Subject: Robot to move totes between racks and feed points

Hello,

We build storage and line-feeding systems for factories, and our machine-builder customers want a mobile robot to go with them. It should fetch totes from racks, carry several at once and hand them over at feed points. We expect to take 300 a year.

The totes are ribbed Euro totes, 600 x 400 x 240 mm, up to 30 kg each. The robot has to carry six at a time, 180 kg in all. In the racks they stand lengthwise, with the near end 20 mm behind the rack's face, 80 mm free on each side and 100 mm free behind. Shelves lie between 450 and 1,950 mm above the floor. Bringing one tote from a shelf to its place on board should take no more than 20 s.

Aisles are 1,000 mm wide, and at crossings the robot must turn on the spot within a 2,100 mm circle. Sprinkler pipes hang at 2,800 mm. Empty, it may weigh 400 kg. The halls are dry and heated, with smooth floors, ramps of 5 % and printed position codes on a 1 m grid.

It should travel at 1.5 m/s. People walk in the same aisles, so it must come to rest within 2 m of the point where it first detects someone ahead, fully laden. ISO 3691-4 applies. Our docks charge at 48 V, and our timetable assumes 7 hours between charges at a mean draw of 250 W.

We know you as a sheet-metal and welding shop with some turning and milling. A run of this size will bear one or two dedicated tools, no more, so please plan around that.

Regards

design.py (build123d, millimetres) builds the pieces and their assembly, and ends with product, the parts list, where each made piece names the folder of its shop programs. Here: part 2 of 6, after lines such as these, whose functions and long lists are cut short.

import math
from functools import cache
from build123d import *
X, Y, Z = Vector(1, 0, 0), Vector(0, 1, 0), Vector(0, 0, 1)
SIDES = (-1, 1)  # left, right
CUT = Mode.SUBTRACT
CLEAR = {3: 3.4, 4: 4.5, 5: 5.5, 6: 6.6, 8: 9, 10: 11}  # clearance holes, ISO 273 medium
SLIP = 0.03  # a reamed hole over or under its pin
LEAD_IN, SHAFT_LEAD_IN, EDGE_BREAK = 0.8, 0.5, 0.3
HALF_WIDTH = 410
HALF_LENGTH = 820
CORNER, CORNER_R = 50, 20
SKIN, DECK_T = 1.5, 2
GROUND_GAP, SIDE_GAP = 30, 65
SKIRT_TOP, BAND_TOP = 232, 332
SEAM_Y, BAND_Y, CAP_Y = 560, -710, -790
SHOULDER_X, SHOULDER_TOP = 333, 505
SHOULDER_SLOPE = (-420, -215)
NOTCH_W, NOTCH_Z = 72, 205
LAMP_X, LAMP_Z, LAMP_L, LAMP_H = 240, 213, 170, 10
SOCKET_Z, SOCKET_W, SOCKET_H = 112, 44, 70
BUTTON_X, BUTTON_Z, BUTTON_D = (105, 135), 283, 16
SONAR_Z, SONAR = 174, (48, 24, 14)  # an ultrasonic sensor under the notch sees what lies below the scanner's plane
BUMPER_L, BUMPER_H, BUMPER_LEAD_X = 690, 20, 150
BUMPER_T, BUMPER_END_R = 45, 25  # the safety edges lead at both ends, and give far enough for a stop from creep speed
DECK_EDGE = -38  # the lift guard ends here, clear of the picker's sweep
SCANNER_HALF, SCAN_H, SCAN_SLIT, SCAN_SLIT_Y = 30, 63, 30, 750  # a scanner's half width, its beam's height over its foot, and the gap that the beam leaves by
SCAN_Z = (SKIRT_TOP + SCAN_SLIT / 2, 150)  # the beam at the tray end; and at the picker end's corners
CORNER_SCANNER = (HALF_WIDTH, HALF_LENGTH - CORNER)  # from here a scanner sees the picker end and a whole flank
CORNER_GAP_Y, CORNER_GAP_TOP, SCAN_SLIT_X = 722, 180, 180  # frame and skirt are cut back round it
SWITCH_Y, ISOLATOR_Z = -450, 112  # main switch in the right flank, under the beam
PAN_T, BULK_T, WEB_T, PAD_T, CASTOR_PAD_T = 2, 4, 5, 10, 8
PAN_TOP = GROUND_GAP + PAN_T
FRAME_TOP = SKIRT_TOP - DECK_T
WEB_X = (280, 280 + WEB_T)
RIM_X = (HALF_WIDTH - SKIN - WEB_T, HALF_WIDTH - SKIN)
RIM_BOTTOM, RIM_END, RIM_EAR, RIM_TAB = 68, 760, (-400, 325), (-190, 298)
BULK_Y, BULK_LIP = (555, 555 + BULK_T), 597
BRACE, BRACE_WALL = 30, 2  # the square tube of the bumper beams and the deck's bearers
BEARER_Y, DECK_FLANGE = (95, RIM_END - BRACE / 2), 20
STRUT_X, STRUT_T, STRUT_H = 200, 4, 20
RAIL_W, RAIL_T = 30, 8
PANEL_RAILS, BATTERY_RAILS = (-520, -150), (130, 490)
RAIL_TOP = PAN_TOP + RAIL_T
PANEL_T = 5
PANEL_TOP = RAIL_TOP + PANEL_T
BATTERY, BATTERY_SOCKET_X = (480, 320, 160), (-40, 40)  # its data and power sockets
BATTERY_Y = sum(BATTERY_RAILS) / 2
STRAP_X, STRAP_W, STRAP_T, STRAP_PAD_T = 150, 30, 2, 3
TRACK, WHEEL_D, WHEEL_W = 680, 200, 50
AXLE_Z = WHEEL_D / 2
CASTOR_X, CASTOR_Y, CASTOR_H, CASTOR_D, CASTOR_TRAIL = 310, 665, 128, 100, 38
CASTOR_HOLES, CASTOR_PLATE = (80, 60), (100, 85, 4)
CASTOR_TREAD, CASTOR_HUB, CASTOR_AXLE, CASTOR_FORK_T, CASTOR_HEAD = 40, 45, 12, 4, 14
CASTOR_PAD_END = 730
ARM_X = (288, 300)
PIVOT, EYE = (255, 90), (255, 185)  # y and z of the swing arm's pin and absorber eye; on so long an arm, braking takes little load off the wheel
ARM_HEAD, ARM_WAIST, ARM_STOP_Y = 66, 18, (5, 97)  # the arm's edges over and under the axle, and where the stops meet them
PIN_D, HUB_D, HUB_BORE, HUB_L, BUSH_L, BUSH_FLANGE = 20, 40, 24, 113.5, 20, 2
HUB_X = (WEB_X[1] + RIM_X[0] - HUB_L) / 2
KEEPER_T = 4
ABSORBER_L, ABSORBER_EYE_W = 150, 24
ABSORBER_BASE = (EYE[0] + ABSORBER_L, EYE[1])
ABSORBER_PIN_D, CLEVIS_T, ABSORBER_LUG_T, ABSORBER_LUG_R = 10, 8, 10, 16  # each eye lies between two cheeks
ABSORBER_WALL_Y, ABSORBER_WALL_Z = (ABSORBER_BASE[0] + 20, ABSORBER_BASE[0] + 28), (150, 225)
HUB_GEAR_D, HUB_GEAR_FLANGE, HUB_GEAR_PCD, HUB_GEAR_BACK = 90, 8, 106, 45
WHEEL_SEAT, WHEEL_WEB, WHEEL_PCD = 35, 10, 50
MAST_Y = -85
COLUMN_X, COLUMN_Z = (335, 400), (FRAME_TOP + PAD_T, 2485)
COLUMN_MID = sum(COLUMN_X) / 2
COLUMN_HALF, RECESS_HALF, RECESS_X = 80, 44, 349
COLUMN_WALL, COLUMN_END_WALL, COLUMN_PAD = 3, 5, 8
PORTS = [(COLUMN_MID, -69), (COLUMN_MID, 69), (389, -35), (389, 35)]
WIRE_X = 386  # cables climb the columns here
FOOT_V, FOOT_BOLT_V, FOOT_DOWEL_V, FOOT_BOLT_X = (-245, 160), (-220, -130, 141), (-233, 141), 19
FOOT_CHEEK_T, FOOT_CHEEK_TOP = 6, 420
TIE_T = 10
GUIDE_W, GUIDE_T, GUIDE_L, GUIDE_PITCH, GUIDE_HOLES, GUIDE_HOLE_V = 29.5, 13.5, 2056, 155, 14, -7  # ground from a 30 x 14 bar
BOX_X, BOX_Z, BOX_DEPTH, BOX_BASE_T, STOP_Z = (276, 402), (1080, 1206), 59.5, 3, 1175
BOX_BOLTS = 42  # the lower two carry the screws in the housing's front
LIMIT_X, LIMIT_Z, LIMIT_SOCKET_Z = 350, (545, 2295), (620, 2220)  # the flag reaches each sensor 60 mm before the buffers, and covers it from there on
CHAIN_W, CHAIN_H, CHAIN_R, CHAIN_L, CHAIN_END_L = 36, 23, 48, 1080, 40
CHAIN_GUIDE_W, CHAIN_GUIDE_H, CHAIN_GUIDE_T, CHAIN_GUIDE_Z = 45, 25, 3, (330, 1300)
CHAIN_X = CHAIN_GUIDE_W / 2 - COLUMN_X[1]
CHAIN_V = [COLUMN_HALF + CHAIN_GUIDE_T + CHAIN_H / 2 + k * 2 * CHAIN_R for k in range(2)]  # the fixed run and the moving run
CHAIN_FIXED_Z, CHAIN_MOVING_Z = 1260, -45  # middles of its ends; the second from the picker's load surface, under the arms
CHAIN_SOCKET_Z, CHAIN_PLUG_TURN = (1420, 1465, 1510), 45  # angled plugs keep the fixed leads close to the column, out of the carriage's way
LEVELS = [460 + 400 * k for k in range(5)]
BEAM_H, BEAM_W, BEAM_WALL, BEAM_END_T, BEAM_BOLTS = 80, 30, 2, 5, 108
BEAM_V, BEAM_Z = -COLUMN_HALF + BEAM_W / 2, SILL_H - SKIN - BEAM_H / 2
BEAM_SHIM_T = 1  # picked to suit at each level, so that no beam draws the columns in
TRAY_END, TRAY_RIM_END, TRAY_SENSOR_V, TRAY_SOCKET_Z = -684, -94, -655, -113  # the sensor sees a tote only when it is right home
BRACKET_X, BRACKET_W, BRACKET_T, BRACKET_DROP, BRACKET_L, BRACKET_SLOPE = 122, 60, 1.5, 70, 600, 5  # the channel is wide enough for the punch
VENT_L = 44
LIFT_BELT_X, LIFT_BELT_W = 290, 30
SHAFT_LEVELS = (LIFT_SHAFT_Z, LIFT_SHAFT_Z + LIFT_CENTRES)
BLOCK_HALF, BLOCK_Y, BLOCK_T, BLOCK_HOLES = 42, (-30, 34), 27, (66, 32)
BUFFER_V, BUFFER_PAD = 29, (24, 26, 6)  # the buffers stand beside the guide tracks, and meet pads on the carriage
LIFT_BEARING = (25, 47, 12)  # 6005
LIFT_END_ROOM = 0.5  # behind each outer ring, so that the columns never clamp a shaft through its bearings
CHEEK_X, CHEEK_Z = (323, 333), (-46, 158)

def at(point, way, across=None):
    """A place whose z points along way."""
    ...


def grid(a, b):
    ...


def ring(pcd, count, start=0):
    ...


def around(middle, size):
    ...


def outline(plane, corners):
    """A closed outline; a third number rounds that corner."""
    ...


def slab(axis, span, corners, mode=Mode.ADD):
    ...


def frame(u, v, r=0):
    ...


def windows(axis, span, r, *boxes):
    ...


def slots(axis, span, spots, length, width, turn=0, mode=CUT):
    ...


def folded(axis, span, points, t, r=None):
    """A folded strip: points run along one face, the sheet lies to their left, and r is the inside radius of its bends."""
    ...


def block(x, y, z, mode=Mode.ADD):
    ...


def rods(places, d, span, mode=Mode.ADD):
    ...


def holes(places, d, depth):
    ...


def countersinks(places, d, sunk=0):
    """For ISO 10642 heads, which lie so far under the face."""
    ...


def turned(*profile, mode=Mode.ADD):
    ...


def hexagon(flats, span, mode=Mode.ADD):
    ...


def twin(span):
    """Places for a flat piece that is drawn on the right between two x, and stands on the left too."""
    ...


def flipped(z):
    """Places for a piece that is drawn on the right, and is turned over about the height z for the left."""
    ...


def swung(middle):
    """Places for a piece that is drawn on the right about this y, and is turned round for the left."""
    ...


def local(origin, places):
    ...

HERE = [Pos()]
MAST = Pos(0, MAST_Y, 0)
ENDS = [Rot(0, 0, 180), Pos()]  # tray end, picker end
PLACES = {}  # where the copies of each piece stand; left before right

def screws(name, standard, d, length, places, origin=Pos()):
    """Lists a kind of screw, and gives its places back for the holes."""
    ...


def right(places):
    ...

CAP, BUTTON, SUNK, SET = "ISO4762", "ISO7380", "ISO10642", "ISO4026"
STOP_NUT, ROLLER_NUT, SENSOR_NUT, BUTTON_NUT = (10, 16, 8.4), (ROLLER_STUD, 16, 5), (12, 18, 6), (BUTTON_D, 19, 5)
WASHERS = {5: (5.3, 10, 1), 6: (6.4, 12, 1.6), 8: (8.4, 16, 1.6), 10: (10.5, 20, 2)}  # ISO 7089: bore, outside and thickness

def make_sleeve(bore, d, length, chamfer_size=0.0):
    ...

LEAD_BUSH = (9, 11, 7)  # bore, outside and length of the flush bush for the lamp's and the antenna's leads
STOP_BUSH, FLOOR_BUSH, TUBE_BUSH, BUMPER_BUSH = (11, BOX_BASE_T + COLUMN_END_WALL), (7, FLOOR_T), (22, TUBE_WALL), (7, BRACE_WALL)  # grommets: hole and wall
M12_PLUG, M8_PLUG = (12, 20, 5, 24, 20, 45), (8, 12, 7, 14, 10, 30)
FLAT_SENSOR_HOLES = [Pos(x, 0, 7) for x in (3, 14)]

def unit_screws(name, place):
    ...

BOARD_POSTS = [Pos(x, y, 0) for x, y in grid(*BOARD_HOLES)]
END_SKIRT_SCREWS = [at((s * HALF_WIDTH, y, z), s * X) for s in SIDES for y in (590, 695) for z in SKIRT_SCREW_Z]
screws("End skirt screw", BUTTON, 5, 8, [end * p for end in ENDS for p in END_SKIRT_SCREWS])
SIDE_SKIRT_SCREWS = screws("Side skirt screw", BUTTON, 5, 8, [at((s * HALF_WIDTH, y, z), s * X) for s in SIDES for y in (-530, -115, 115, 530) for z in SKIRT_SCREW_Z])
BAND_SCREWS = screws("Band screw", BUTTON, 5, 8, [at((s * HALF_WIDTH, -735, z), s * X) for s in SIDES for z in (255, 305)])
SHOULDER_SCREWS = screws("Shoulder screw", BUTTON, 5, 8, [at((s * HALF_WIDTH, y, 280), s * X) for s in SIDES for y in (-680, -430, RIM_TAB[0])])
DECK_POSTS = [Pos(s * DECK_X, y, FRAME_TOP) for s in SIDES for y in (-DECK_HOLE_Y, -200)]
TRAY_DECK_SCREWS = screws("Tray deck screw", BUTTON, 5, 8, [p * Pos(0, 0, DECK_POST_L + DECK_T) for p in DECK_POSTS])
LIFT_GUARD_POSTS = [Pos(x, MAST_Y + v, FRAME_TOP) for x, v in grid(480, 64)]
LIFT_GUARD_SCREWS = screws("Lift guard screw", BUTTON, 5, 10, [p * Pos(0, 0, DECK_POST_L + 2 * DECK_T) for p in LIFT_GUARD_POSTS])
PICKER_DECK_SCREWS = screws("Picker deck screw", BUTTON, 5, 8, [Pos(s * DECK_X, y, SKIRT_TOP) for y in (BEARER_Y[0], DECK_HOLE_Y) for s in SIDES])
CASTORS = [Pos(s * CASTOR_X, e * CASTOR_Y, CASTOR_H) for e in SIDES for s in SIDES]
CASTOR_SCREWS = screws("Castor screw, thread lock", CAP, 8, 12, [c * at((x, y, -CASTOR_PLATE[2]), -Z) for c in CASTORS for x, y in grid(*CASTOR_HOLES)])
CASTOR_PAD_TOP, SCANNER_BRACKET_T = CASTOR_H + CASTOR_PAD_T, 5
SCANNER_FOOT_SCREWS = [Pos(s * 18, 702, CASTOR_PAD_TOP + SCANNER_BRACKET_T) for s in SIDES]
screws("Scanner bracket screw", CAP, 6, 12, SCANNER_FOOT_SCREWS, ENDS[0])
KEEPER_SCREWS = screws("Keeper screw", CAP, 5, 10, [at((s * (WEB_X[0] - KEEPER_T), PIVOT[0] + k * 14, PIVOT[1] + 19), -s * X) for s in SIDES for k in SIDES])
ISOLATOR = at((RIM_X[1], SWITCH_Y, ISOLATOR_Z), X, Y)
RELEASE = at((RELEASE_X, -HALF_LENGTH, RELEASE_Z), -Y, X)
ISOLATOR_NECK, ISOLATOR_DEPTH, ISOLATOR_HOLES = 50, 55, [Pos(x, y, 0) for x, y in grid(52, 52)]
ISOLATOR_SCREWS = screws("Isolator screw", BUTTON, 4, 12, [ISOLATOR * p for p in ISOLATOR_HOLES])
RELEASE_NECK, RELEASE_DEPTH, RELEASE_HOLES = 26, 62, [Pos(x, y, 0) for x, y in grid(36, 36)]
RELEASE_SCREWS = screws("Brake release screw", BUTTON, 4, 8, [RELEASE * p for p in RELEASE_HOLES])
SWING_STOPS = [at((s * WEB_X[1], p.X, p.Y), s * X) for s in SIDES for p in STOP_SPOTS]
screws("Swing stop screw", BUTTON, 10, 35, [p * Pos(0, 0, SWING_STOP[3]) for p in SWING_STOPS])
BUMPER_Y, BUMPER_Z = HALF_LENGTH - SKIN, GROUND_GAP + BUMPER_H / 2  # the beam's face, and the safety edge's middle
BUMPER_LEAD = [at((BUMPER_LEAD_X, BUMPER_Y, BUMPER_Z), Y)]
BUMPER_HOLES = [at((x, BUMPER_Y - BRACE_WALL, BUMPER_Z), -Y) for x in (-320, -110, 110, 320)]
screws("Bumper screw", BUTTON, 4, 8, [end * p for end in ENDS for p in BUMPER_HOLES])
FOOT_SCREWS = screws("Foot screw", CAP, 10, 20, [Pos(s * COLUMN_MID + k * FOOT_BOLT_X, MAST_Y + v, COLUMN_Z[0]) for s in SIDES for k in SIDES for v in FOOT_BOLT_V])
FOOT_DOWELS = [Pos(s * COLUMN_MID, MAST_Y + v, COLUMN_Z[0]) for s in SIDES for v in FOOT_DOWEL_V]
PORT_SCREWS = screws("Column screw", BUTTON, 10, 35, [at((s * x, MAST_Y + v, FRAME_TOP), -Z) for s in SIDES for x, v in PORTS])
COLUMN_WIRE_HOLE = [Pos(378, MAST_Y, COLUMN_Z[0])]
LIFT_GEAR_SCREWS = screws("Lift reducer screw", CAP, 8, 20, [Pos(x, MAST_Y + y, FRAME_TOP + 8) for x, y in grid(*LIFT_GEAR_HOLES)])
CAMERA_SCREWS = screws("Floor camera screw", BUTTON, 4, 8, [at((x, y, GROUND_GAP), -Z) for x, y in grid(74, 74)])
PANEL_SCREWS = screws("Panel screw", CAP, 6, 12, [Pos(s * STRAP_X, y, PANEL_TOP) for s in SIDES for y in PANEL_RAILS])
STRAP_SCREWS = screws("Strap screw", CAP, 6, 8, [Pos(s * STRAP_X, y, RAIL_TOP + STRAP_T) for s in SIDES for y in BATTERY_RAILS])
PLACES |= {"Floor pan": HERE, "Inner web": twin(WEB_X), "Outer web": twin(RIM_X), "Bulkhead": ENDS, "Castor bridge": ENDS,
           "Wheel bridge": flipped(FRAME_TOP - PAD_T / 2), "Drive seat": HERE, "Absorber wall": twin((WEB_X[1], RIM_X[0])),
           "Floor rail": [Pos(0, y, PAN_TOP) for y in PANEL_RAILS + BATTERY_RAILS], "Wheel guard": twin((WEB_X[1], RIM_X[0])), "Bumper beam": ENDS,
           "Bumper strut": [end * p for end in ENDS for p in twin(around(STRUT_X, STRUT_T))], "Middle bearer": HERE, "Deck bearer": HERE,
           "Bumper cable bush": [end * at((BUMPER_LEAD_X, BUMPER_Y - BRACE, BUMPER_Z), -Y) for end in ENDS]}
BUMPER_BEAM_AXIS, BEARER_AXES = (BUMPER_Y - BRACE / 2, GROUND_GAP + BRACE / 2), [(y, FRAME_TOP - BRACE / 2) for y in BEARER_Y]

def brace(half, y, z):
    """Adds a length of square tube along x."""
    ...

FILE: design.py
@cache
def make_bumper_beam():
    """It carries the safety edge, and backs the skirt's lower edge."""
    with BuildPart() as beam:
        brace(BUMPER_L / 2, *BUMPER_BEAM_AXIS)
        holes(BUMPER_HOLES, CLEAR[4], BRACE_WALL)
        rods(BUMPER_HOLES, 9, (BRACE / 2, BRACE), CUT)  # the screws go in through the rear wall
        holes(BUMPER_LEAD, BUMPER_BUSH[0], BRACE)
    return beam.part


@cache
def make_bumper_strut():
    """It leads a blow from the beam into bulkhead and floor pan, and hangs from the castor bridge."""
    y, (low, high) = BUMPER_Y - BRACE, around(BUMPER_BEAM_AXIS[1], STRUT_H)
    with BuildPart() as strut:
        slab(X, around(STRUT_X, STRUT_T), [(BULK_Y[1], low), (y, low), (y, high), (CASTOR_PAD_END, CASTOR_H), (CASTOR_PAD_END - 30, CASTOR_H), (y - 45, high, 6), (BULK_Y[1], high)])
    return strut.part


@cache
def make_middle_bearer():
    with BuildPart() as bearer:
        brace(WEB_X[0], *BEARER_AXES[0])
        holes([at((0, BEARER_Y[0], FRAME_TOP - BRACE), -Z)], 7, BRACE_WALL)  # vent
    return bearer.part


@cache
def make_deck_bearer():
    with BuildPart() as bearer:
        brace(RIM_X[0], *BEARER_AXES[1])
        holes([at((0, BEARER_Y[1], FRAME_TOP - BRACE), -Z)], 7, BRACE_WALL)  # vent
    return bearer.part


# ---------------------------------------------------------------- castors

PLACES |= {"Castor plate": CASTORS, "Castor fork": CASTORS, "Castor wheel": [c * at((0, CASTOR_TRAIL, CASTOR_D / 2 - CASTOR_H), X) for c in CASTORS]}


@cache
def make_castor_plate():
    length, width, t = CASTOR_PLATE
    rivet = -CASTOR_HEAD - CASTOR_FORK_T - 0.2
    with BuildPart() as plate:
        slab(Z, (-t, 0), frame(around(0, length), around(0, width), 7))
        holes([Pos(x, y, 0) for x, y in grid(*CASTOR_HOLES)], CLEAR[8], t)
        turned((0, -t), (24, -t), (30, -8), (6, -8), (6, rivet), (9, rivet), (7, -22), (0, -22))  # upper race and king pin
    return plate.part


@cache
def make_castor_fork():
    axle, width = CASTOR_D / 2 - CASTOR_H, CASTOR_HUB + 2 * CASTOR_FORK_T
    with BuildPart() as fork:
        slab(X, around(0, width), [(-32, -CASTOR_HEAD), (32, -CASTOR_HEAD), (CASTOR_TRAIL + 15, axle - 13, 10), (CASTOR_TRAIL - 12, axle - 13, 10), (-32, -24)])
        block(around(0, CASTOR_HUB), (-50, 70), (-100, -CASTOR_HEAD - CASTOR_FORK_T), CUT)
        turned((0, -8.1), (30, -8.1), (32, -CASTOR_HEAD), (0, -CASTOR_HEAD))  # lower race
        holes(HERE, 12.2, 20)
        rods([at((0, CASTOR_TRAIL, axle), X)], CASTOR_AXLE, around(0, width + 13))
    return fork.part


@cache
def make_castor_wheel():
    r, bore, hub, tread = CASTOR_D / 2, CASTOR_AXLE / 2 + 0.1, CASTOR_HUB / 2 - 0.2, CASTOR_TREAD / 2
    half = [(bore, hub), (21, hub), (21, 7), (35, 7), (35, tread), (r, tread, 5)]
    with BuildPart() as wheel:
        turned(*half, *[(p[0], -p[1], *p[2:]) for p in half[::-1]])
    return wheel.part


# ---------------------------------------------------------------- sprung drive units

AXLES = [at((s * ARM_X[1], 0, AXLE_Z), s * X, Z) for s in SIDES]  # on the swing arm's outer face, z outward
DRIVE_MOTORS = [a * Pos(0, 0, -HUB_GEAR_BACK) * Rot(0, 0, -90) for a in AXLES]
HUB_GEAR_HOLES = [Pos(x, y, HUB_GEAR_FLANGE) for x, y in ring(HUB_GEAR_PCD, 6, 30)]
WHEEL_HOLES = [Pos(x, y, WHEEL_SEAT + WHEEL_WEB) for x, y in ring(WHEEL_PCD, 6)]
screws("Hub reducer screw", CAP, 6, 20, [a * p for a in AXLES for p in HUB_GEAR_HOLES])
screws("Wheel screw, thread lock", CAP, 8, 20, [a * p for a in AXLES for p in WHEEL_HOLES])
ARM_T = ARM_X[1] - ARM_X[0]
CLEVIS_X = ARM_X[1] + ABSORBER_EYE_W + 1  # inner face of the outer cheeks
ABSORBER_X, ABSORBER_PIN_L = (ARM_X[1] + CLEVIS_X) / 2, CLEVIS_X + CLEVIS_T - ARM_X[0]
ABSORBERS = [at((s * ABSORBER_X, *ABSORBER_BASE), -Y, X) for s in SIDES]  # z from the base eye to the rod's
SPRING_SEATS = (28, 122)
EYE_PINS = [at((s * x, *p), s * X) for s in SIDES for x, p in ((ARM_X[0], EYE), (ARM_X[1] - ABSORBER_LUG_T, ABSORBER_BASE))]  # at the shoulder, z toward the head
EYE_WASHERS = [p * Rot(180, 0, 0) for p in EYE_PINS]
HUBS = [at((s * HUB_X, *PIVOT), s * X) for s in SIDES]
PIN_START, PIN_L = 270, 138
HUB_SEAT, HUB_SHOULDER = 36, ARM_X[1] - HUB_X

PLACES |= {"Swing arm": [Pos(x, 0, AXLE_Z) for x in (-ARM_X[1], ARM_X[0])], "Swing hub": HUBS,
           "Swing bush": [h * p for h in HUBS for p in (Pos(), Pos(0, 0, HUB_L) * Rot(180, 0, 0))],
           "Swing pin": [at((s * PIN_START, *PIVOT), s * X) for s in SIDES], "Pin keeper": twin((WEB_X[0] - KEEPER_T, WEB_X[0])),
           "Swing cheek": [Pos(x, 0, 0) for x in (-CLEVIS_X - CLEVIS_T, CLEVIS_X)],
           "Absorber lug": [Pos(s * x - ABSORBER_LUG_T / 2, 0, 0) for s in SIDES for x in (ARM_X[1] - ABSORBER_LUG_T / 2, CLEVIS_X + ABSORBER_LUG_T / 2)],
           "Absorber pin": EYE_PINS, "Absorber pin washer": EYE_WASHERS, "Absorber pin nut": [p * Pos(0, 0, WASHERS[8][2]) for p in EYE_WASHERS],
           "Swing stop": SWING_STOPS, "Swing stop sleeve": SWING_STOPS, "Swing stop nut": [p * Pos(0, 0, -WEB_T - STOP_NUT[2]) for p in SWING_STOPS],
           "Absorber body": ABSORBERS, "Absorber rod": ABSORBERS, "Absorber spring": [a * Pos(0, 0, SPRING_SEATS[0]) for a in ABSORBERS],
           "Hub reducer": AXLES, "Hub reducer output": AXLES, "Drive wheel": AXLES, "Drive tyre": AXLES,
           **{f"Drive {n}": DRIVE_MOTORS for n in ("motor", "rotor", "brake", "encoder")}}


@cache
def make_swing_arm():
    """A bell crank across x, with the axle at its origin."""
    pivot, eye = [(y, z - AXLE_Z) for y, z in (PIVOT, EYE)]
    head, waist, heel = ARM_HEAD, -ARM_WAIST, pivot[1] - 30
    with BuildPart() as arm:
        slab(X, (0, ARM_T), [(-head, -head, 60), (40, -head, 40), (76, waist, 15), (150, waist, 60), (pivot[0] - 30, heel, 40), (pivot[0] + 32, heel, 25),
                             (eye[0] + 15, eye[1] + 16, 12), (eye[0] - 18, eye[1] + 16, 12), (eye[0] - 40, 32, 20), (30, head, 60), (-head, head, 60)])
        holes([at((ARM_T, 0, 0), X)], HUB_GEAR_D, ARM_T)
        holes([at((ARM_T, *pivot), X)], HUB_SEAT + 0.4, ARM_T)
        holes([at((ARM_T, *eye), X)], ABSORBER_PIN_D + SLIP, ARM_T)
        holes([at((ARM_T, y, z), X) for z, y in ring(HUB_GEAR_PCD, 6, 30)], 6, ARM_T)
    return arm.part


@cache
def make_swing_cheek():
    """It is welded on the hub, and carries the outer end of the absorber's pin."""
    (y, low), high = PIVOT, EYE[1]
    with BuildPart() as cheek:
        slab(X, (0, CLEVIS_T), [(y - 30, low - 29, 24), (y + 30, low - 29, 24), (y + 14, high + 16, 12), (y - 14, high + 16, 12)])
        holes([at((CLEVIS_T, *PIVOT), X)], HUB_D + 0.4, CLEVIS_T)
        holes([at((CLEVIS_T, *EYE), X)], ABSORBER_PIN_D + SLIP, CLEVIS_T)
    return cheek.part


@cache
def make_absorber_lug():
    (y, z), r = ABSORBER_BASE, ABSORBER_LUG_R
    with BuildPart() as lug:
        slab(X, (0, ABSORBER_LUG_T), [(ABSORBER_WALL_Y[0], z - r), (ABSORBER_WALL_Y[0], z + r), (y - r, z + r, 12), (y - r, z - r, 12)])
        holes([at((ABSORBER_LUG_T, y, z), X)], ABSORBER_PIN_D + SLIP, ABSORBER_LUG_T)
    return lug.part


@cache
def make_swing_hub():
    r, seat, bore, c = HUB_D / 2, HUB_SEAT / 2, HUB_BORE / 2, LEAD_IN
    with BuildPart() as hub:
        turned((bore, c), (bore + c, 0), (seat - c, 0), (seat, c), (seat, HUB_SHOULDER), (r, HUB_SHOULDER), (r, HUB_L - c), (r - c, HUB_L), (bore + c, HUB_L), (bore, HUB_L - c))
    return hub.part


@cache
def make_swing_bush():
    with BuildPart() as bush:
        turned((PIN_D / 2 + 0.015, -BUSH_FLANGE), (15, -BUSH_FLANGE), (15, 0), (HUB_BORE / 2 + 0.02, 0), (HUB_BORE / 2 + 0.02, BUSH_L - 0.5), (HUB_BORE / 2 - 0.5, BUSH_L), (PIN_D / 2 + 0.015, BUSH_L))
    return bush.part


PIN_GROOVE = (WEB_X[0] - PIN_START - KEEPER_T - 0.15, WEB_X[0] - PIN_START)
PIN_GROOVE_D = 14


@cache
def make_swing_pin():
    r = (PIN_D - SLIP) / 2
    with BuildPart() as pin:
        turned((0, 0), (r - 1, 0), (r, 1), (r, PIN_L - 1), (r - 1, PIN_L), (0, PIN_L))
        turned(*frame((PIN_GROOVE_D / 2, r), PIN_GROOVE), mode=CUT)
    return pin.part


@cache
def make_pin_keeper():
    with BuildPart() as keeper:
        slab(X, (WEB_X[0] - KEEPER_T, WEB_X[0]), frame(around(PIVOT[0], 48), (PIVOT[1] + PIN_GROOVE_D / 2 + 0.1, PIVOT[1] + 29), 3))
        holes(right(KEEPER_SCREWS), CLEAR[5], KEEPER_T)
    return keeper.part


ABSORBER_PIN_THREAD = 13


@cache
def make_absorber_pin():  # ISO 7379
    top = ABSORBER_PIN_L
    with BuildPart() as pin:
        turned((0, -ABSORBER_PIN_THREAD), (3.4, -ABSORBER_PIN_THREAD), (4, 0.6 - ABSORBER_PIN_THREAD), (4, 0), (4.99, 0), (4.99, top), (8, top), (8, top + 7), (0, top + 7))
        hexagon(5, (top + 3, top + 7), CUT)
    return pin.part


def absorber_eye(z):
    rods([at((0, 0, z), X)], 22, around(0, ABSORBER_EYE_W))
    rods([at((0, 0, z), X)], 10.04, around(0, ABSORBER_EYE_W), CUT)


@cache
def make_absorber_body():
    seat = SPRING_SEATS[0]
    with BuildPart() as body:
        turned((0, 7), (8, 7), (8, seat - 6), (22, seat - 6), (22, seat), (13, seat), (13, 95), (5.05, 95), (5.05, 40), (0, 40))
        absorber_eye(0)
    return body.part


@cache
def make_absorber_rod():
    seat = SPRING_SEATS[1]
    with BuildPart() as rod:
        turned((0, 60), (5, 60), (5, seat), (22, seat), (22, seat + 5), (8, seat + 5), (8, ABSORBER_L - 7), (0, ABSORBER_L - 7))
        absorber_eye(ABSORBER_L)
    return rod.part


SPRING_WIRE, SPRING_D = 7, 43  # it presses the wheel down with about 650 N, and leaves the rest of the weight on the castors


def make_absorber_spring():
    return make_sleeve(SPRING_D - 2 * SPRING_WIRE, SPRING_D, SPRING_SEATS[1] - SPRING_SEATS[0])


@cache
def make_hub_reducer():
    r, back = HUB_GEAR_D / 2 - 0.02, -HUB_GEAR_BACK
    with BuildPart() as housing:
        turned((7.1, back), (r - 1, back), (r, back + 1), (r, 0), (60, 0), (60, HUB_GEAR_FLANGE), (r - 1, HUB_GEAR_FLANGE), (r - 1, 32), (33.1, 32), (33.1, 20.1), (38.1, 20.1), (38.1, -25.1), (7.1, -25.1))
        holes(HUB_GEAR_HOLES, CLEAR[6], HUB_GEAR_FLANGE)
    return housing.part


@cache
def make_hub_reducer_output():
    with BuildPart() as carrier:
        turned((0, -25), (38, -25), (38, 20), (33, 20), (33, WHEEL_SEAT), (15, WHEEL_SEAT), (15, WHEEL_SEAT + 5), (14, WHEEL_SEAT + 6), (0, WHEEL_SEAT + 6))
        holes(WHEEL_HOLES, 8, WHEEL_WEB + 14)
    return carrier.part


TREAD = around(TRACK / 2 - ARM_X[1], WHEEL_W)


@cache
def make_drive_wheel():
    with BuildPart() as wheel:
        turned((15.02, WHEEL_SEAT), (78, WHEEL_SEAT, 5), (79, TREAD[0]), (85, TREAD[0]), (85, TREAD[1]), (79, TREAD[1]), (78, WHEEL_SEAT + WHEEL_WEB, 5), (15.02, WHEEL_SEAT + WHEEL_WEB))
        holes(WHEEL_HOLES, CLEAR[8], WHEEL_WEB)
        holes([Pos(x, y, TREAD[1]) for x, y in ring(110, 6, 30)], 28, WHEEL_W)
    return wheel.part


@cache
def make_drive_tyre():
    with BuildPart() as tyre:
        turned((85, TREAD[0]), (WHEEL_D / 2, TREAD[0], 5), (WHEEL_D / 2, TREAD[1], 5), (85, TREAD[1]))
    return tyre.part


# ---------------------------------------------------------------- battery and electrics

PANEL_UNITS = {"Servo drive": [(-175, -210), (175, -210), (0, -210)], "Controller": [(-160, -335)], "Safety relay": [(185, -305)], "Converter 24 V": [(-170, -460)],
               "Converter 12 V": [(-20, -460)], "Contactor": [(85, -460)], "Power distributor": [(200, -465)], "Fuse holder": [(190, -380)], "Fuse block": [(30, -400)],
               "Charge relay": [(30, -513)], "Sensor box": [(-60, -151)], "Ultrasonic monitor": [(-75, -516)], "Standby battery": [(180, -345)]}
PLACES |= {name: [Pos(x, y, PANEL_TOP) for x, y in spots] for name, spots in PANEL_UNITS.items()}
UNIT_SCREWS = screws("Unit screw, thread lock", CAP, 4, 8, [p for name in PANEL_UNITS if name != "Standby battery" for place in PLACES[name] for p in unit_screws(name, place)])
STANDBY_SCREWS = screws("Standby battery screw, nylon patch", CAP, 4, 8, unit_screws("Standby battery", PLACES["Standby battery"][0]))  # liquid thread lock would crack its ABS case
CHASSIS_BOARD = Pos(25, -335, PANEL_TOP)
PLACES |= {"Electrical panel": HERE, "Battery": [Pos(0, BATTERY_Y, PAN_TOP)], "Battery strap": [Pos(s * STRAP_X, BATTERY_Y, 0) for s in SIDES], "Floor camera": [Pos(0, 0, PAN_TOP)],
           "Battery pad": [Pos(s * STRAP_X, BATTERY_Y, PAN_TOP + BATTERY[2]) for s in SIDES],
           "Isolator": [ISOLATOR], "Isolator knob": [ISOLATOR], "Brake release switch": [RELEASE], "Brake release key": [RELEASE]}


@cache
def make_electrical_panel():
    with BuildPart() as panel:
        slab(Z, (RAIL_TOP, PANEL_TOP), frame((-268, 268), (PANEL_RAILS[0] - 15, PANEL_RAILS[1] + 15), 8))
        holes(PANEL_SCREWS, CLEAR[6], PANEL_T)
        holes(UNIT_SCREWS + STANDBY_SCREWS, 4, 2 * PANEL_T)
        holes([CHASSIS_BOARD * p for p in BOARD_POSTS], 3, PANEL_T)
    return panel.part


@cache
def make_battery():
    length, width, height = BATTERY
    with BuildPart() as pack:
        block(around(0, length), around(0, width), (0, height))
        fillet(pack.edges(), 6)
        for x in BATTERY_SOCKET_X:
            block(around(x, 28), (-width / 2 - 16, -width / 2), (110, 135))
        for s in SIDES:  # carrying handles
            slab(X, around(s * 90, 16), [(-65, height), (-65, height + 32, 14), (65, height + 32, 14), (65, height), (57, height), (57, height + 24, 6), (-57, height + 24, 6), (-57, height)])
    return pack.part


def rotary_switch(side, depth, neck, screw_holes, wall):
    """It sits behind a wall whose outer face lies on z = 0, and its neck stands out through it."""
    with BuildPart() as switch:
        slab(Z, (-depth, -wall), frame(around(0, side), around(0, side), 6))
        turned((6.1, -wall), (neck / 2, -wall), (neck / 2, 4, 1), (6.1, 4))
        rods(HERE, 12.2, (-18, 0), CUT)
        rods(HERE, 18.2, (-18, -12), CUT)
        holes(screw_holes, 4, wall + 9)
    return switch.part


@cache
def make_isolator():
    return rotary_switch(68, ISOLATOR_DEPTH, ISOLATOR_NECK, ISOLATOR_HOLES, WEB_T)


@cache
def make_brake_release_switch():
    return rotary_switch(48, RELEASE_DEPTH, RELEASE_NECK, RELEASE_HOLES, SKIN)


@cache
def make_brake_release_key():
    with BuildPart() as key:
        turned((0, -17.9), (9, -17.9), (9, -12.1), (6, -12.1), (6, 4.1), (10, 4.1), (10, 6, 1), (0, 6))
        slab(X, around(0, 2.5), [(-4, 6), (4, 6), (10, 12, 3), (10, 26, 5), (-10, 26, 5), (-10, 12, 3)])
    return key.part


@cache
def make_isolator_knob():
    with BuildPart() as knob:
        turned((0, -17.9), (9, -17.9), (9, -12.1), (6, -12.1), (6, 4.1), (22, 4.1), (22, 8, 1), (0, 8))
        slots(Z, (8, 23), [(0, 0)], 40, 11, 90, Mode.ADD)
        rods([at((0, 10, 15), X)], 7, around(0, 11), CUT)  # for a padlock
    return knob.part


@cache
def make_battery_pad():  # as the strap squeezes it
    with BuildPart() as pad:
        block(around(0, STRAP_W), around(0, BATTERY[1] - 20), (0, STRAP_PAD_T))
    return pad.part


@cache
def make_battery_strap():
    y, top = BATTERY[1] / 2 + 0.5, PAN_TOP + BATTERY[2] + STRAP_PAD_T
    end = BATTERY_RAILS[1] - BATTERY_Y + RAIL_W / 2
    with BuildPart() as strap:
        folded(X, around(0, STRAP_W), [(-end, RAIL_TOP), (-y, RAIL_TOP), (-y, top), (y, top), (y, RAIL_TOP), (end, RAIL_TOP)], STRAP_T)
        holes(local(PLACES["Battery strap"][1], right(STRAP_SCREWS)), CLEAR[6], STRAP_T)
    return strap.part


FLOOR_CAMERA_HOLES = local(PLACES["Floor camera"][0], CAMERA_SCREWS)


@cache
def make_floor_camera():
    with BuildPart() as camera:
        slab(Z, (0, 8), frame((-44, 44), (-44, 44), 6))
        turned((0, 8), (38, 8), (38, 45), (26, 60), (26, 105), (0, 105))
        turned((0, 0), (31, 0), (31, 40), (10, 50), (10, 36), (0, 36), mode=CUT)  # lens and ring light in their hood
        holes(FLOOR_CAMERA_HOLES, 4, PAN_T + 8)
    return camera.part


# ---------------------------------------------------------------- chassis covers and what they carry

SCANNER_Y, SCANNER_Z = HALF_LENGTH - SCANNER_HALF - 4, [z - SCAN_H for z in SCAN_Z]  # the tray end's stands behind the covers
SCANNERS = [ENDS[0] * Pos(0, SCANNER_Y, SCANNER_Z[0])] + [Pos(s * CORNER_SCANNER[0], CORNER_SCANNER[1], SCANNER_Z[1]) * Rot(0, 0, -s * 45) for s in SIDES]
SCANNER_PITCH, LEVELLER_L = 44, 6
SCANNER_HOLES = [at((x, y, -SCANNER_BRACKET_T), -Z) for x, y in grid(SCANNER_PITCH, SCANNER_PITCH)]
SCANNER_LEVELLERS = [at((x, y, -LEVELLER_L), -Z) for x, y in ring(SCANNER_PITCH, 4)]  # set screws push against the four that pull, and so level the beam
screws("Scanner screw", BUTTON, 4, 10, [s * p for s in SCANNERS for p in SCANNER_HOLES])
screws("Scanner levelling screw", SET, 4, LEVELLER_L, [s * p for s in SCANNERS for p in SCANNER_LEVELLERS])
SONAR_PLACE = at((0, -HALF_LENGTH, SONAR_Z), -Y, X)
SONAR_HOLES = [at((x, 0, -SKIN), -Z) for x in around(0, 36)]
SONAR_SCREWS = screws("Ultrasonic sensor screw", BUTTON, 3, 6, [SONAR_PLACE * p for p in SONAR_HOLES])
SOCKET = Pos(0, SKIN - HALF_LENGTH, SOCKET_Z)
SOCKET_HOLES = [at((0, -SKIN, s * 44), -Y) for s in SIDES]
SOCKET_SCREWS = screws("Socket screw", BUTTON, 4, 8, [SOCKET * p for p in SOCKET_HOLES])
BUTTONS = [at((x, -HALF_LENGTH, BUTTON_Z), -Y) for x in BUTTON_X]
LIFT_GUARD_HALF, LIFT_GUARD_Y = LIFT_BELT_X - LIFT_BELT_W / 2 - 5, MAST_Y - 45
CHEEKS = (SHOULDER_X, HALF_WIDTH - SKIN)
SHOULDER_LINE = [(MAST_Y - COLUMN_HALF - 1, SHOULDER_TOP), (SHOULDER_SLOPE[1], SHOULDER_TOP), (SHOULDER_SLOPE[0], BAND_TOP), (BAND_Y + 1, BAND_TOP)]

PLACES |= {"Tray end skirt": ENDS[:1], "Picker end skirt": HERE, "Side skirt": ENDS[:1], "Switch skirt": HERE, "Band": ENDS[:1], "Band cap": ENDS[:1],
           "Tray deck": HERE, "Picker deck": HERE, "Lift guard": HERE, "Pulley cap": swung(MAST_Y), "Deck post": DECK_POSTS + LIFT_GUARD_POSTS,
           "Shoulder top": twin((SHOULDER_X, HALF_WIDTH)), "Shoulder cheek": [Pos(x, 0, 0) for x in (-CHEEKS[1] - SKIN, -CHEEKS[0] - SKIN, *CHEEKS)],
           "Scanner": SCANNERS, "Scanner riser": ENDS[:1], "Scanner plate": flipped(SCANNER_Z[1] - SCANNER_BRACKET_T / 2), "Ultrasonic sensor": [SONAR_PLACE], "Bumper strip": ENDS, "Charging socket": [SOCKET],
           "End lamp": [Pos(s * LAMP_X, SKIN - HALF_LENGTH, LAMP_Z) for s in SIDES], "Start button": BUTTONS[:1], "Reset button": BUTTONS[1:],
           "Button nut": [b * Pos(0, 0, -SKIN - BUTTON_NUT[2]) for b in BUTTONS]}


def end_line(leg):
    """The chassis's end toward +y, seen from above, with its two cut corners."""
    half = [(HALF_WIDTH, leg), (HALF_WIDTH, HALF_LENGTH - CORNER), (HALF_WIDTH - CORNER, HALF_LENGTH)]
    return half + [(-x, y) for x, y in half[::-1]]

def end_skirt():
    """Adds the wall that both end skirts share. Its lower edge climbs across the corners."""
    folded(Z, (GROUND_GAP, SKIRT_TOP), end_line(SEAM_Y + 0.5), SKIN, CORNER_R)
    for s in SIDES:
        facet = Plane((s * (HALF_WIDTH - CORNER), HALF_LENGTH, 0), x_dir=(s, -1, 0), z_dir=(-1, -s, 0))
        extrude(outline(facet, [(10, 0), (10, GROUND_GAP), (60, SIDE_GAP), (100, SIDE_GAP), (100, 0)]), 30, both=True, mode=CUT)
        block((s * (HALF_WIDTH - 5), s * HALF_WIDTH), (0, HALF_LENGTH - CORNER), (0, SIDE_GAP), CUT)
    block(around(0, BUMPER_L + 2), around(HALF_LENGTH, 10), (0, GROUND_GAP + BUMPER_H + 1), CUT)  # the safety edge stands on the frame, and the skirt passes over it
    holes(END_SKIRT_SCREWS, CLEAR[5], SKIN)


@cache
def make_tray_end_skirt():
    wall = around(HALF_LENGTH, 10)
    with BuildPart() as skirt:
        end_skirt()
        windows(Y, wall, 6, (around(0, NOTCH_W), (NOTCH_Z, BAND_TOP)))
        slots(Y, wall, [(s * LAMP_X, LAMP_Z) for s in SIDES], LAMP_L, LAMP_H)
        slots(Y, wall, [(0, SOCKET_Z)], SOCKET_H, SOCKET_W, 90)
        holes(local(ENDS[0], SOCKET_SCREWS), CLEAR[4], SKIN)
        holes(local(ENDS[0], SONAR_SCREWS), CLEAR[3], SKIN)
        holes(local(ENDS[0], [SONAR_PLACE]), 7, SKIN)  # for the sensor's lead
    return skirt.part


@cache
def make_picker_end_skirt():
    with BuildPart() as skirt:
        end_skirt()
        for s in SIDES:
            block((s * (BUMPER_L / 2 - 5), s * HALF_WIDTH), (CORNER_GAP_Y - 4, HALF_LENGTH), (0, CORNER_GAP_TOP), CUT)  # round the scanner
            windows(Y, around(HALF_LENGTH, 10), 6, ((s * SCAN_SLIT_X, s * HALF_WIDTH), around(SCAN_Z[1], SCAN_SLIT)))  # the beam's way out
    return skirt.part


@cache
def make_side_skirt():
    with BuildPart() as skirt:
        folded(Y, around(0, 2 * SEAM_Y - 1), [(HALF_WIDTH - 18, SIDE_GAP), (HALF_WIDTH, SIDE_GAP), (HALF_WIDTH, SKIRT_TOP)], SKIN)
        holes(right(SIDE_SKIRT_SCREWS), CLEAR[5], SKIN)
    return skirt.part


@cache
def make_switch_skirt():
    with BuildPart() as skirt:
        add(make_side_skirt())
        windows(X, around(HALF_WIDTH, 10), 8, (around(SWITCH_Y, 80), around(ISOLATOR_Z, 70)))
    return skirt.part


@cache
def make_band():
    with BuildPart() as band:
        folded(Z, (SKIRT_TOP + 0.5, BAND_TOP - SKIN), end_line(-BAND_Y), SKIN, CORNER_R)
        windows(Y, around(HALF_LENGTH, 10), 6, (around(0, NOTCH_W), (0, SCANNER_Z[0] + 95)))
        block(around(0, 2 * HALF_WIDTH), (SCAN_SLIT_Y, HALF_LENGTH), around(SCAN_Z[0], SCAN_SLIT), CUT)  # the beam's way out
        holes(local(ENDS[0], BAND_SCREWS), CLEAR[5], SKIN)
        holes(local(ENDS[0], BUTTONS), BUTTON_D + 0.3, SKIN)
        holes(local(ENDS[0], [RELEASE]), RELEASE_NECK + 0.5, SKIN)
        holes(local(ENDS[0], RELEASE_SCREWS), CLEAR[4], SKIN)
    return band.part


@cache
def make_band_cap():
    edge = end_line(-BAND_Y)
    inner = [(-SHOULDER_X, -BAND_Y), (-SHOULDER_X, -CAP_Y, 2), (SHOULDER_X, -CAP_Y, 2), (SHOULDER_X, -BAND_Y)]
    with BuildPart() as cap:
        slab(Z, (BAND_TOP - SKIN, BAND_TOP), [edge[0], *[(*p, CORNER_R + SKIN) for p in edge[1:-1]], edge[-1], *inner])
    return cap.part


@cache
def make_shoulder_top():
    with BuildPart() as top:
        folded(X, (SHOULDER_X + SKIN, HALF_WIDTH - SKIN), SHOULDER_LINE, SKIN)
    return top.part


@cache
def make_shoulder_cheek():
    a, b, c, d = SHOULDER_LINE
    with BuildPart() as cheek:
        slab(X, (0, SKIN), [a, (*b, 2 * SKIN), (*c, SKIN), d, (d[0], SKIRT_TOP + 0.5), (a[0], SKIRT_TOP + 0.5)])
        holes(right(SHOULDER_SCREWS), CLEAR[5], HALF_WIDTH)
    return cheek.part


@cache
def make_tray_deck():
    """It slides out under the lowest tray."""
    span = (BAND_TOP - DECK_T, BAND_TOP)
    with BuildPart() as deck:
        slab(Z, span, frame(around(0, 2 * SHOULDER_X - 2), (CAP_Y + 1, LIFT_GUARD_Y - 1), 3))
        slots(Z, span, [(s * BRACKET_X, y) for s in SIDES for y in range(-770, -440, 16)], VENT_L, 11)  # vents
        holes(TRAY_DECK_SCREWS, CLEAR[5], DECK_T)
    return deck.part


@cache
def make_lift_guard():  # its top lies between the lift belts, and its wall stands before both driven pulleys
    foot = SKIRT_TOP + 1
    with BuildPart() as guard:
        folded(X, around(0, 2 * LIFT_GUARD_HALF), [(DECK_EDGE, foot), (DECK_EDGE, BAND_TOP), (LIFT_GUARD_Y, BAND_TOP)], DECK_T)
        slab(Y, (DECK_EDGE - DECK_T, DECK_EDGE), frame(around(0, 2 * CHEEK_X[0] - 6), (foot, BAND_TOP - 3 * DECK_T), 2))
        holes(LIFT_GUARD_SCREWS, CLEAR[5], 2 * DECK_T)
    return guard.part


@cache
def make_pulley_cap():  # its tongue covers a driven pulley between the two runs of the belt
    half = [(228, 42, 3), (LIFT_GUARD_HALF, 42, 3), (LIFT_GUARD_HALF, 33, 2), (307, 33, 3)]
    with BuildPart() as cap:
        slab(Z, (BAND_TOP, BAND_TOP + DECK_T), [(x, MAST_Y + s * v, r) for s in SIDES for x, v, r in half[::s]])
        holes(right(LIFT_GUARD_SCREWS), CLEAR[5], DECK_T)
    return cap.part


@cache
def make_picker_deck():
    x, y, foot = RIM_X[1] - 0.5, HALF_LENGTH - SKIN - 0.5, MAST_Y + FOOT_V[1] + 1
    half = [(SHOULDER_X, DECK_EDGE), (SHOULDER_X, foot, 2), (x, foot, 2), (x, HALF_LENGTH - CORNER - 1, CORNER_R), (HALF_WIDTH - CORNER - 1, y, CORNER_R)]
    with BuildPart() as deck:
        slab(Z, (FRAME_TOP, SKIRT_TOP), half + [(-p[0], *p[1:]) for p in half[::-1]])
        block(around(0, BUMPER_L), (y - 3 * DECK_T, y), (FRAME_TOP, SKIRT_TOP), CUT)  # relief for the flange that stiffens its front edge
        folded(X, around(0, BUMPER_L - 3 * DECK_T), [(y, SKIRT_TOP - DECK_FLANGE), (y, SKIRT_TOP), (RIM_END, SKIRT_TOP)], DECK_T)
        holes(PICKER_DECK_SCREWS, CLEAR[5], DECK_T)
    return deck.part


@cache
def make_scanner():
    with BuildPart() as scanner:
        slab(Z, (0, 48), frame(around(0, 2 * SCANNER_HALF), around(0, 2 * SCANNER_HALF), 8))
        turned((0, 48), (28, 48), (25, 78), (27, 78), (27, 85, 4), (0, 85))
        holes(SCANNER_HOLES, 4, SCANNER_BRACKET_T + 7)
    return scanner.part


def scanner_seat(place):
    holes([place * p for p in SCANNER_HOLES], CLEAR[4], SCANNER_BRACKET_T)
    holes([place * p for p in SCANNER_LEVELLERS], 4, LEVELLER_L)


@cache
def make_scanner_riser():
    under, step = SCANNER_Z[0] - SCANNER_BRACKET_T, CASTOR_PAD_END + 6
    with BuildPart() as riser:
        folded(X, around(0, 2 * SCANNER_HALF + 2), [(688, CASTOR_PAD_TOP), (step, CASTOR_PAD_TOP), (step, under), (SCANNER_Y + SCANNER_HALF, under)], SCANNER_BRACKET_T)
        holes(SCANNER_FOOT_SCREWS, CLEAR[6], SCANNER_BRACKET_T)
        scanner_seat(Pos(0, SCANNER_Y, SCANNER_Z[0]))
    return riser.part


@cache
def make_scanner_plate():  # it is welded to the outer web, and stands out round the scanner as a fender
    (x, y), tip, root = CORNER_SCANNER, CORNER_SCANNER[1] - CORNER_GAP_Y, CORNER_GAP_Y - 32
    with BuildPart() as plate:
        slab(Z, (SCANNER_Z[1] - SCANNER_BRACKET_T, SCANNER_Z[1]), [(RIM_X[0], root), (RIM_X[0], CORNER_GAP_Y), (x, CORNER_GAP_Y), (x + tip, y, 14), (x, y + tip, 14), (x - tip, y, 14),
                                                                   (x - 36, CORNER_GAP_Y, 14), (x - 17, root, 3)])
        scanner_seat(SCANNERS[2])
    return plate.part


@cache
def make_ultrasonic_sensor():
    """Its back lies on z = 0, and its two transducers look along +z."""
    width, height, depth = SONAR
    with BuildPart() as sensor:
        slab(Z, (0, depth), frame(around(0, width), around(0, height), 5))
        holes([Pos(x, 0, depth) for x in around(0, width / 2)], 16, 1)
        holes(SONAR_HOLES, 3, SKIN + 6)
    return sensor.part


@cache
def make_bumper_strip():
    half, tip = BUMPER_L / 2, BUMPER_Y + BUMPER_T
    with BuildPart() as strip:
        slab(Z, around(BUMPER_Z, BUMPER_H), [(-half, BUMPER_Y), (half, BUMPER_Y), (half, tip, BUMPER_END_R), (-half, tip, BUMPER_END_R)])
        fillet([edge for edge in strip.edges().filter_by(Plane.XY) if edge.center().Y > BUMPER_Y + 1], 5)
        holes(BUMPER_HOLES, 4, BRACE_WALL + 8)
    return strip.part


@cache
def make_charging_socket():
    with BuildPart() as socket:
        slab(Y, (0, 28), frame((-28, 28), (-50, 50), 6))
        slots(Y, (-SKIN - 1, 0), [(0, 0)], SOCKET_H - 1, SOCKET_W - 1, 90, Mode.ADD)
        contacts = [at((0, -SKIN - 1, s * 14), -Y) for s in SIDES]
        holes(contacts, 18, 14)
        rods(contacts, 8, (-14, -4))
        holes([at((12, -SKIN - 1, 0), -Y)], 5, 14)  # the pilot contact
        holes(SOCKET_HOLES, 4, SKIN + 8)
    return socket.part


@cache
def make_push_button():
    with BuildPart() as button:
        turned((0, 3), (7, 3), (7, 2), (10, 2, 0.8), (10, 0), (BUTTON_D / 2, 0), (BUTTON_D / 2, -16), (6, -16), (6, -26), (0, -26))
    return button.part


# ---------------------------------------------------------------- mast

GUIDE_MID = sum(SHAFT_LEVELS) / 2
GUIDE_SCREWS = screws("Guide track screw", SUNK, 5, 20, [at((s * (RECESS_X - GUIDE_T), GUIDE_HOLE_V, GUIDE_MID + (k - (GUIDE_HOLES - 1) / 2) * GUIDE_PITCH), -s * X)
                                                         for s in SIDES for k in range(GUIDE_HOLES)], MAST)
# A bearing block's z points to the middle of the robot and its y to the carriage.
BLOCKS = [at((s * RECESS_X, 0, z), -s * X, (Z * up).cross(-s * X)) for s in SIDES for z, up in zip(SHAFT_LEVELS, (1, -1))]
BLOCK_SCREWS = screws("Bearing block screw", CAP, 6, 35, [b * Pos(x, y, BLOCK_T) for b in BLOCKS for x, y in grid(*BLOCK_HOLES)], MAST)
BLOCK_SEAT = LIFT_BEARING[1] + 0.01  # H7: the outer ring stands still under the belt's pull, and slides in with its shaft
BLOCK_SEAT_DEPTH = LIFT_BEARING[2] + LIFT_END_ROOM
BLOCK_RELIEF = LIFT_BEARING[1] - 6  # it goes right through, so that the blocks slide in along their shaft, and all come out between the columns
BLOCK_BUFFERS = [at((s * BUFFER_V, BLOCK_Y[1], BLOCK_T / 2), Y) for s in SIDES]  # one block serves all four corners, with its buffer on the picker's side
TIE_TOP = COLUMN_Z[1] + TIE_T
TIE_SCREWS = screws("Top tie screw", BUTTON, 10, 30, [Pos(s * x, v, TIE_TOP) for s in SIDES for x, v in PORTS], MAST)
HOOD_SCREWS = screws("Top hood screw", BUTTON, 5, 8, [Pos(x, -62, TIE_TOP + SKIN) for x in (-180, 0, 180)], MAST)
CHEEK_SCREWS = screws("Foot cheek screw", CAP, 5, 12, [at((s * COLUMN_MID + k * FOOT_BOLT_X, -COLUMN_HALF - FOOT_CHEEK_T, z), -Y) for s in SIDES for k in SIDES for z in (330, 400)], MAST)
BEAM_SCREWS = screws("Beam screw", CAP, 8, 16, [at((s * (COLUMN_X[0] - BEAM_SHIM_T - BEAM_END_T), BEAM_V, z + BEAM_Z + k * BEAM_BOLTS / 2), -s * X) for s in SIDES for z in LEVELS for k in SIDES], MAST)
BOX_MID = sum(BOX_Z) / 2
BOX_BASE_HOLES, BOX_POSTS = [[at((s * (COLUMN_MID + k * FOOT_BOLT_X), -COLUMN_HALF - BOX_BASE_T, BOX_MID + j * BOX_BOLTS / 2), -Y) for s in SIDES for k in SIDES] for j in (1, -1)]
screws("Stop base screw", CAP, 5, 8, BOX_BASE_HOLES, MAST)
BOX_POST = (5, round(BOX_DEPTH - BOX_BASE_T - SKIN), 8)
BOX_FRONT_SCREWS = screws("Stop front screw", BUTTON, 5, 8, [p * Pos(0, 0, BOX_POST[1] + SKIN) for p in BOX_POSTS], MAST)
BOX_WIRE_HOLE = [at((WIRE_X, -COLUMN_HALF - BOX_BASE_T, BOX_MID), -Y)]
BOX_SCREWS = screws("Stop housing screw", BUTTON, 3, 6, [at((s * sum(BOX_X) / 2, -COLUMN_HALF - 17, z), up * Z) for s in SIDES for z, up in zip(BOX_Z, SIDES)], MAST)
STOPS = [at((s * BOX_X[1], -COLUMN_HALF - BOX_DEPTH / 2, STOP_Z), s * X, Z) for s in SIDES]
LIMITS = [at((LIMIT_X, COLUMN_HALF, z), Y, up * Z) for z, up in zip(LIMIT_Z, (1, -1))]
LIMIT_SCREWS = screws("Limit sensor screw", CAP, 3, 12, [s * p for s in LIMITS for p in FLAT_SENSOR_HOLES], MAST)
LIMIT_SOCKETS = [at((WIRE_X, COLUMN_HALF, z), Y) for z in LIMIT_SOCKET_Z]
TRAY_SOCKETS = [at((-COLUMN_X[0], BEAM_V, z + TRAY_SOCKET_Z), X, Y) for z in LEVELS]
CHAIN_SOCKETS = [at((-WIRE_X, COLUMN_HALF, z), Y, X) * Rot(0, 0, CHAIN_PLUG_TURN) for z in CHAIN_SOCKET_Z]
CHAIN_GUIDE_SCREWS = screws("Chain guide screw", SUNK, 3, 8, [at((CHAIN_X, COLUMN_HALF + CHAIN_GUIDE_T, z), Y) for z in range(CHAIN_GUIDE_Z[0] + 20, CHAIN_FIXED_Z - 50, 220)], MAST)
CHAIN_ENDS = [at((CHAIN_X, v - CHAIN_H / 2, z), Y, Z) for v, z in zip(CHAIN_V, (CHAIN_FIXED_Z, CHAIN_MOVING_Z))]  # on the column, on the carriage
CHAIN_END_HOLES = [Pos(x, 0, 3) for x in around(0, 20)]
CHAIN_FIXED_SCREWS = screws("Chain fixed end screw", BUTTON, 4, 12, [CHAIN_ENDS[0] * p for p in CHAIN_END_HOLES], MAST)
TOP_WIRE_Z = COLUMN_Z[1] - 10
TOP_LEAD_HOLE = [at((RECESS_X, 20, TOP_WIRE_Z), -X)]
LIFT_LOCK_HOLE = [at((COLUMN_X[1], PORTS[3][1], 1050), X)]  # a 12 mm pin through each column carries the carriage by its buffer pad while the battery is out
FOOT_PLACES = twin(COLUMN_X)

PLACES |= {"Left column": [MAST], "Right column": [MAST], "Guide track": [MAST * p for p in flipped(GUIDE_MID)], "Foot plate": flipped(FRAME_TOP + PAD_T / 2),
           "Foot cheek": [MAST * p for p in FOOT_PLACES], "Foot gusset": [MAST * p for p in FOOT_PLACES], "Foot dowel": [p * Pos(0, 0, -2 * PAD_T) for p in FOOT_DOWELS],
           "Top tie": [MAST], "Top hood": [MAST], "Top lamp": [MAST * Pos(0, -COLUMN_HALF - 2, SHAFT_LEVELS[1])], "Antenna": [MAST * Pos(120, 50, TIE_TOP)],
           "Stop post": [MAST * p for p in BOX_POSTS], "Stop base": [MAST * p for p in flipped(BOX_MID)], "Left stop housing": [MAST], "Right stop housing": [MAST], "Lift limit sensor": [MAST * p for p in LIMITS],
           "Stop cable bush": [MAST * at((s * WIRE_X, -COLUMN_HALF - BOX_BASE_T, BOX_MID), -Y) for s in SIDES],
           "Lead bush": [MAST * at(TOP_LEAD_HOLE[0].position, X)], "Chain guide": [MAST], "Lift chain": [MAST * CHAIN_ENDS[0]],
           **{f"Chain {n}": [MAST * p for p in CHAIN_SOCKETS] for n in ("socket", "plug")}, **{f"Sensor {n}": [MAST * p for p in TRAY_SOCKETS + LIMIT_SOCKETS] for n in ("socket", "plug")},
           **{f"Emergency stop {n}": [MAST * p for p in STOPS] for n in ("body", "head", "nut", "contacts")}}


def column_profile():
    """The right column's extrusion, seen from above: a box with a recess for the guide and a line down its front and back faces."""
    (x0, x1), v, w = COLUMN_X, COLUMN_HALF, RECESS_HALF
    outside = [(RECESS_X, w, 1), (x0, w, 1), (x0, v, 3), (COLUMN_MID - 2, v), (COLUMN_MID - 1, v - 1), (COLUMN_MID + 1, v - 1), (COLUMN_MID + 2, v), (x1, v, 3)]
    inside = [(RECESS_X + 7, w + 4), (x0 + COLUMN_PAD, w + 4), (x0 + COLUMN_PAD, v - COLUMN_END_WALL), (x1 - COLUMN_WALL, v - COLUMN_END_WALL)]
    return [half + [(p[0], -p[1], *p[2:]) for p in half[::-1]] for half in (outside, inside)]


def column_section():
    """The profile with its four screw ports."""
    outer, room = (outline(Plane.XY, corners) for corners in column_profile())
    with BuildSketch() as section:
        add(outer)
        add(room, mode=CUT)
        with Locations(*PORTS):
            Circle(9)
            Circle(4.25, mode=CUT)
    return section.sketch


def column():
    """Adds the right column with the holes that both columns have."""
    extrude(column_section().moved(Pos(0, 0, COLUMN_Z[0])), COLUMN_Z[1] - COLUMN_Z[0], dir=Z)
    holes(local(MAST, right(PORT_SCREWS)) + right(TIE_SCREWS), 10, PAD_T + 30)
    holes(right(GUIDE_SCREWS), 5, GUIDE_T + 8)
    holes(right(BLOCK_SCREWS), 6, BLOCK_T + 8)
    holes(right(BEAM_SCREWS), 8, BEAM_END_T + BEAM_SHIM_T + COLUMN_PAD + 1)
    holes(right(CHEEK_SCREWS), 5, FOOT_CHEEK_T + COLUMN_END_WALL + 1)
    holes(right(BOX_BASE_HOLES) + right(BOX_POSTS), 5, BOX_BASE_T + COLUMN_END_WALL + 1)
    holes(BOX_WIRE_HOLE, STOP_BUSH[0], BOX_BASE_T + COLUMN_END_WALL + 1)
    holes(LIFT_LOCK_HOLE, 12.5, COLUMN_X[1] - RECESS_X + 1)


@cache
def make_right_column():
    with BuildPart() as post:
        column()
        holes(LIMIT_SCREWS, 3, 13)
        holes(LIMIT_SOCKETS, M8_PLUG[1], COLUMN_END_WALL + 1)
        holes(TOP_LEAD_HOLE, LEAD_BUSH[1], 8)  # for the lamp's and the antenna's leads
    return post.part


@cache
def make_left_column():
    with BuildPart() as post:
        column()
        mirror(about=Plane.YZ, mode=Mode.REPLACE)
        holes(TRAY_SOCKETS, M8_PLUG[1], COLUMN_PAD + 1)
        holes(CHAIN_SOCKETS, M12_PLUG[1], COLUMN_END_WALL + 1)
        holes(CHAIN_GUIDE_SCREWS, 3, CHAIN_GUIDE_T + COLUMN_END_WALL + 1)
        holes(CHAIN_FIXED_SCREWS, 4, 12.5)
    return post.part


@cache
def make_guide_track():
    with BuildPart() as track:
        block((RECESS_X - GUIDE_T, RECESS_X), around(0, GUIDE_W), around(GUIDE_MID, GUIDE_L))
        holes(right(GUIDE_SCREWS), 5.8, GUIDE_T)  # ISO 273 coarse, for the long row
        countersinks(right(GUIDE_SCREWS), 5)
    return track.part


@cache
def make_chain_guide():
    back = (COLUMN_HALF, COLUMN_HALF + CHAIN_GUIDE_H)
    with BuildPart() as guide:
        block(around(CHAIN_X, CHAIN_GUIDE_W), back, CHAIN_GUIDE_Z)
        block(around(CHAIN_X, CHAIN_GUIDE_W - 2 * CHAIN_GUIDE_T), (back[0] + CHAIN_GUIDE_T, back[1]), CHAIN_GUIDE_Z, CUT)
        holes(CHAIN_GUIDE_SCREWS, CLEAR[3], CHAIN_GUIDE_T)
        countersinks(CHAIN_GUIDE_SCREWS, 3)
        holes(CHAIN_FIXED_SCREWS, CLEAR[4], 2 * CHAIN_GUIDE_T)
    return guide.part


@cache
def make_chain_end():  # the links between the two ends are drawn as one strand among the cables
    """Its foot lies on z = 0, and the chain runs along x."""
    with BuildPart() as end:
        block(around(0, CHAIN_END_L), around(0, CHAIN_W), (0, CHAIN_H))
        block(around(0, CHAIN_END_L), around(0, CHAIN_W - 10), (3, CHAIN_H), CUT)
        holes(CHAIN_END_HOLES, CLEAR[4], 3)
    return end.part


@cache
def make_foot_plate():
    with BuildPart() as foot:
        slab(Z, (FRAME_TOP, COLUMN_Z[0]), frame(COLUMN_X, [MAST_Y + v for v in FOOT_V], 3))
        holes(right(FOOT_SCREWS) + right(PORT_SCREWS), CLEAR[10], PAD_T)
        holes(right(FOOT_DOWELS), 8 - SLIP, PAD_T)  # reamed through foot and frame, once the mast is bolted down
        holes(COLUMN_WIRE_HOLE, 30, PAD_T)
    return foot.part


@cache
def make_foot_cheek():
    with BuildPart() as cheek:
        slab(Y, (-COLUMN_HALF - FOOT_CHEEK_T, -COLUMN_HALF), [(COLUMN_X[0] + 2, COLUMN_Z[0]), (COLUMN_X[1] - 2, COLUMN_Z[0]), (COLUMN_X[1] - 2, FOOT_CHEEK_TOP, 5), (COLUMN_X[0] + 2, FOOT_CHEEK_TOP, 5)])
        holes(right(CHEEK_SCREWS), CLEAR[5], FOOT_CHEEK_T)
    return cheek.part


@cache
def make_foot_gusset():
    v, z = -COLUMN_HALF - FOOT_CHEEK_T, COLUMN_Z[0]
    with BuildPart() as gusset:
        slab(X, around(COLUMN_MID, FOOT_CHEEK_T), [(v, z + 8), (v, FOOT_CHEEK_TOP - 10), (v - 10, FOOT_CHEEK_TOP - 10), (FOOT_BOLT_V[0], z + 10), (FOOT_BOLT_V[0], z), (v - 8, z)])
    return gusset.part
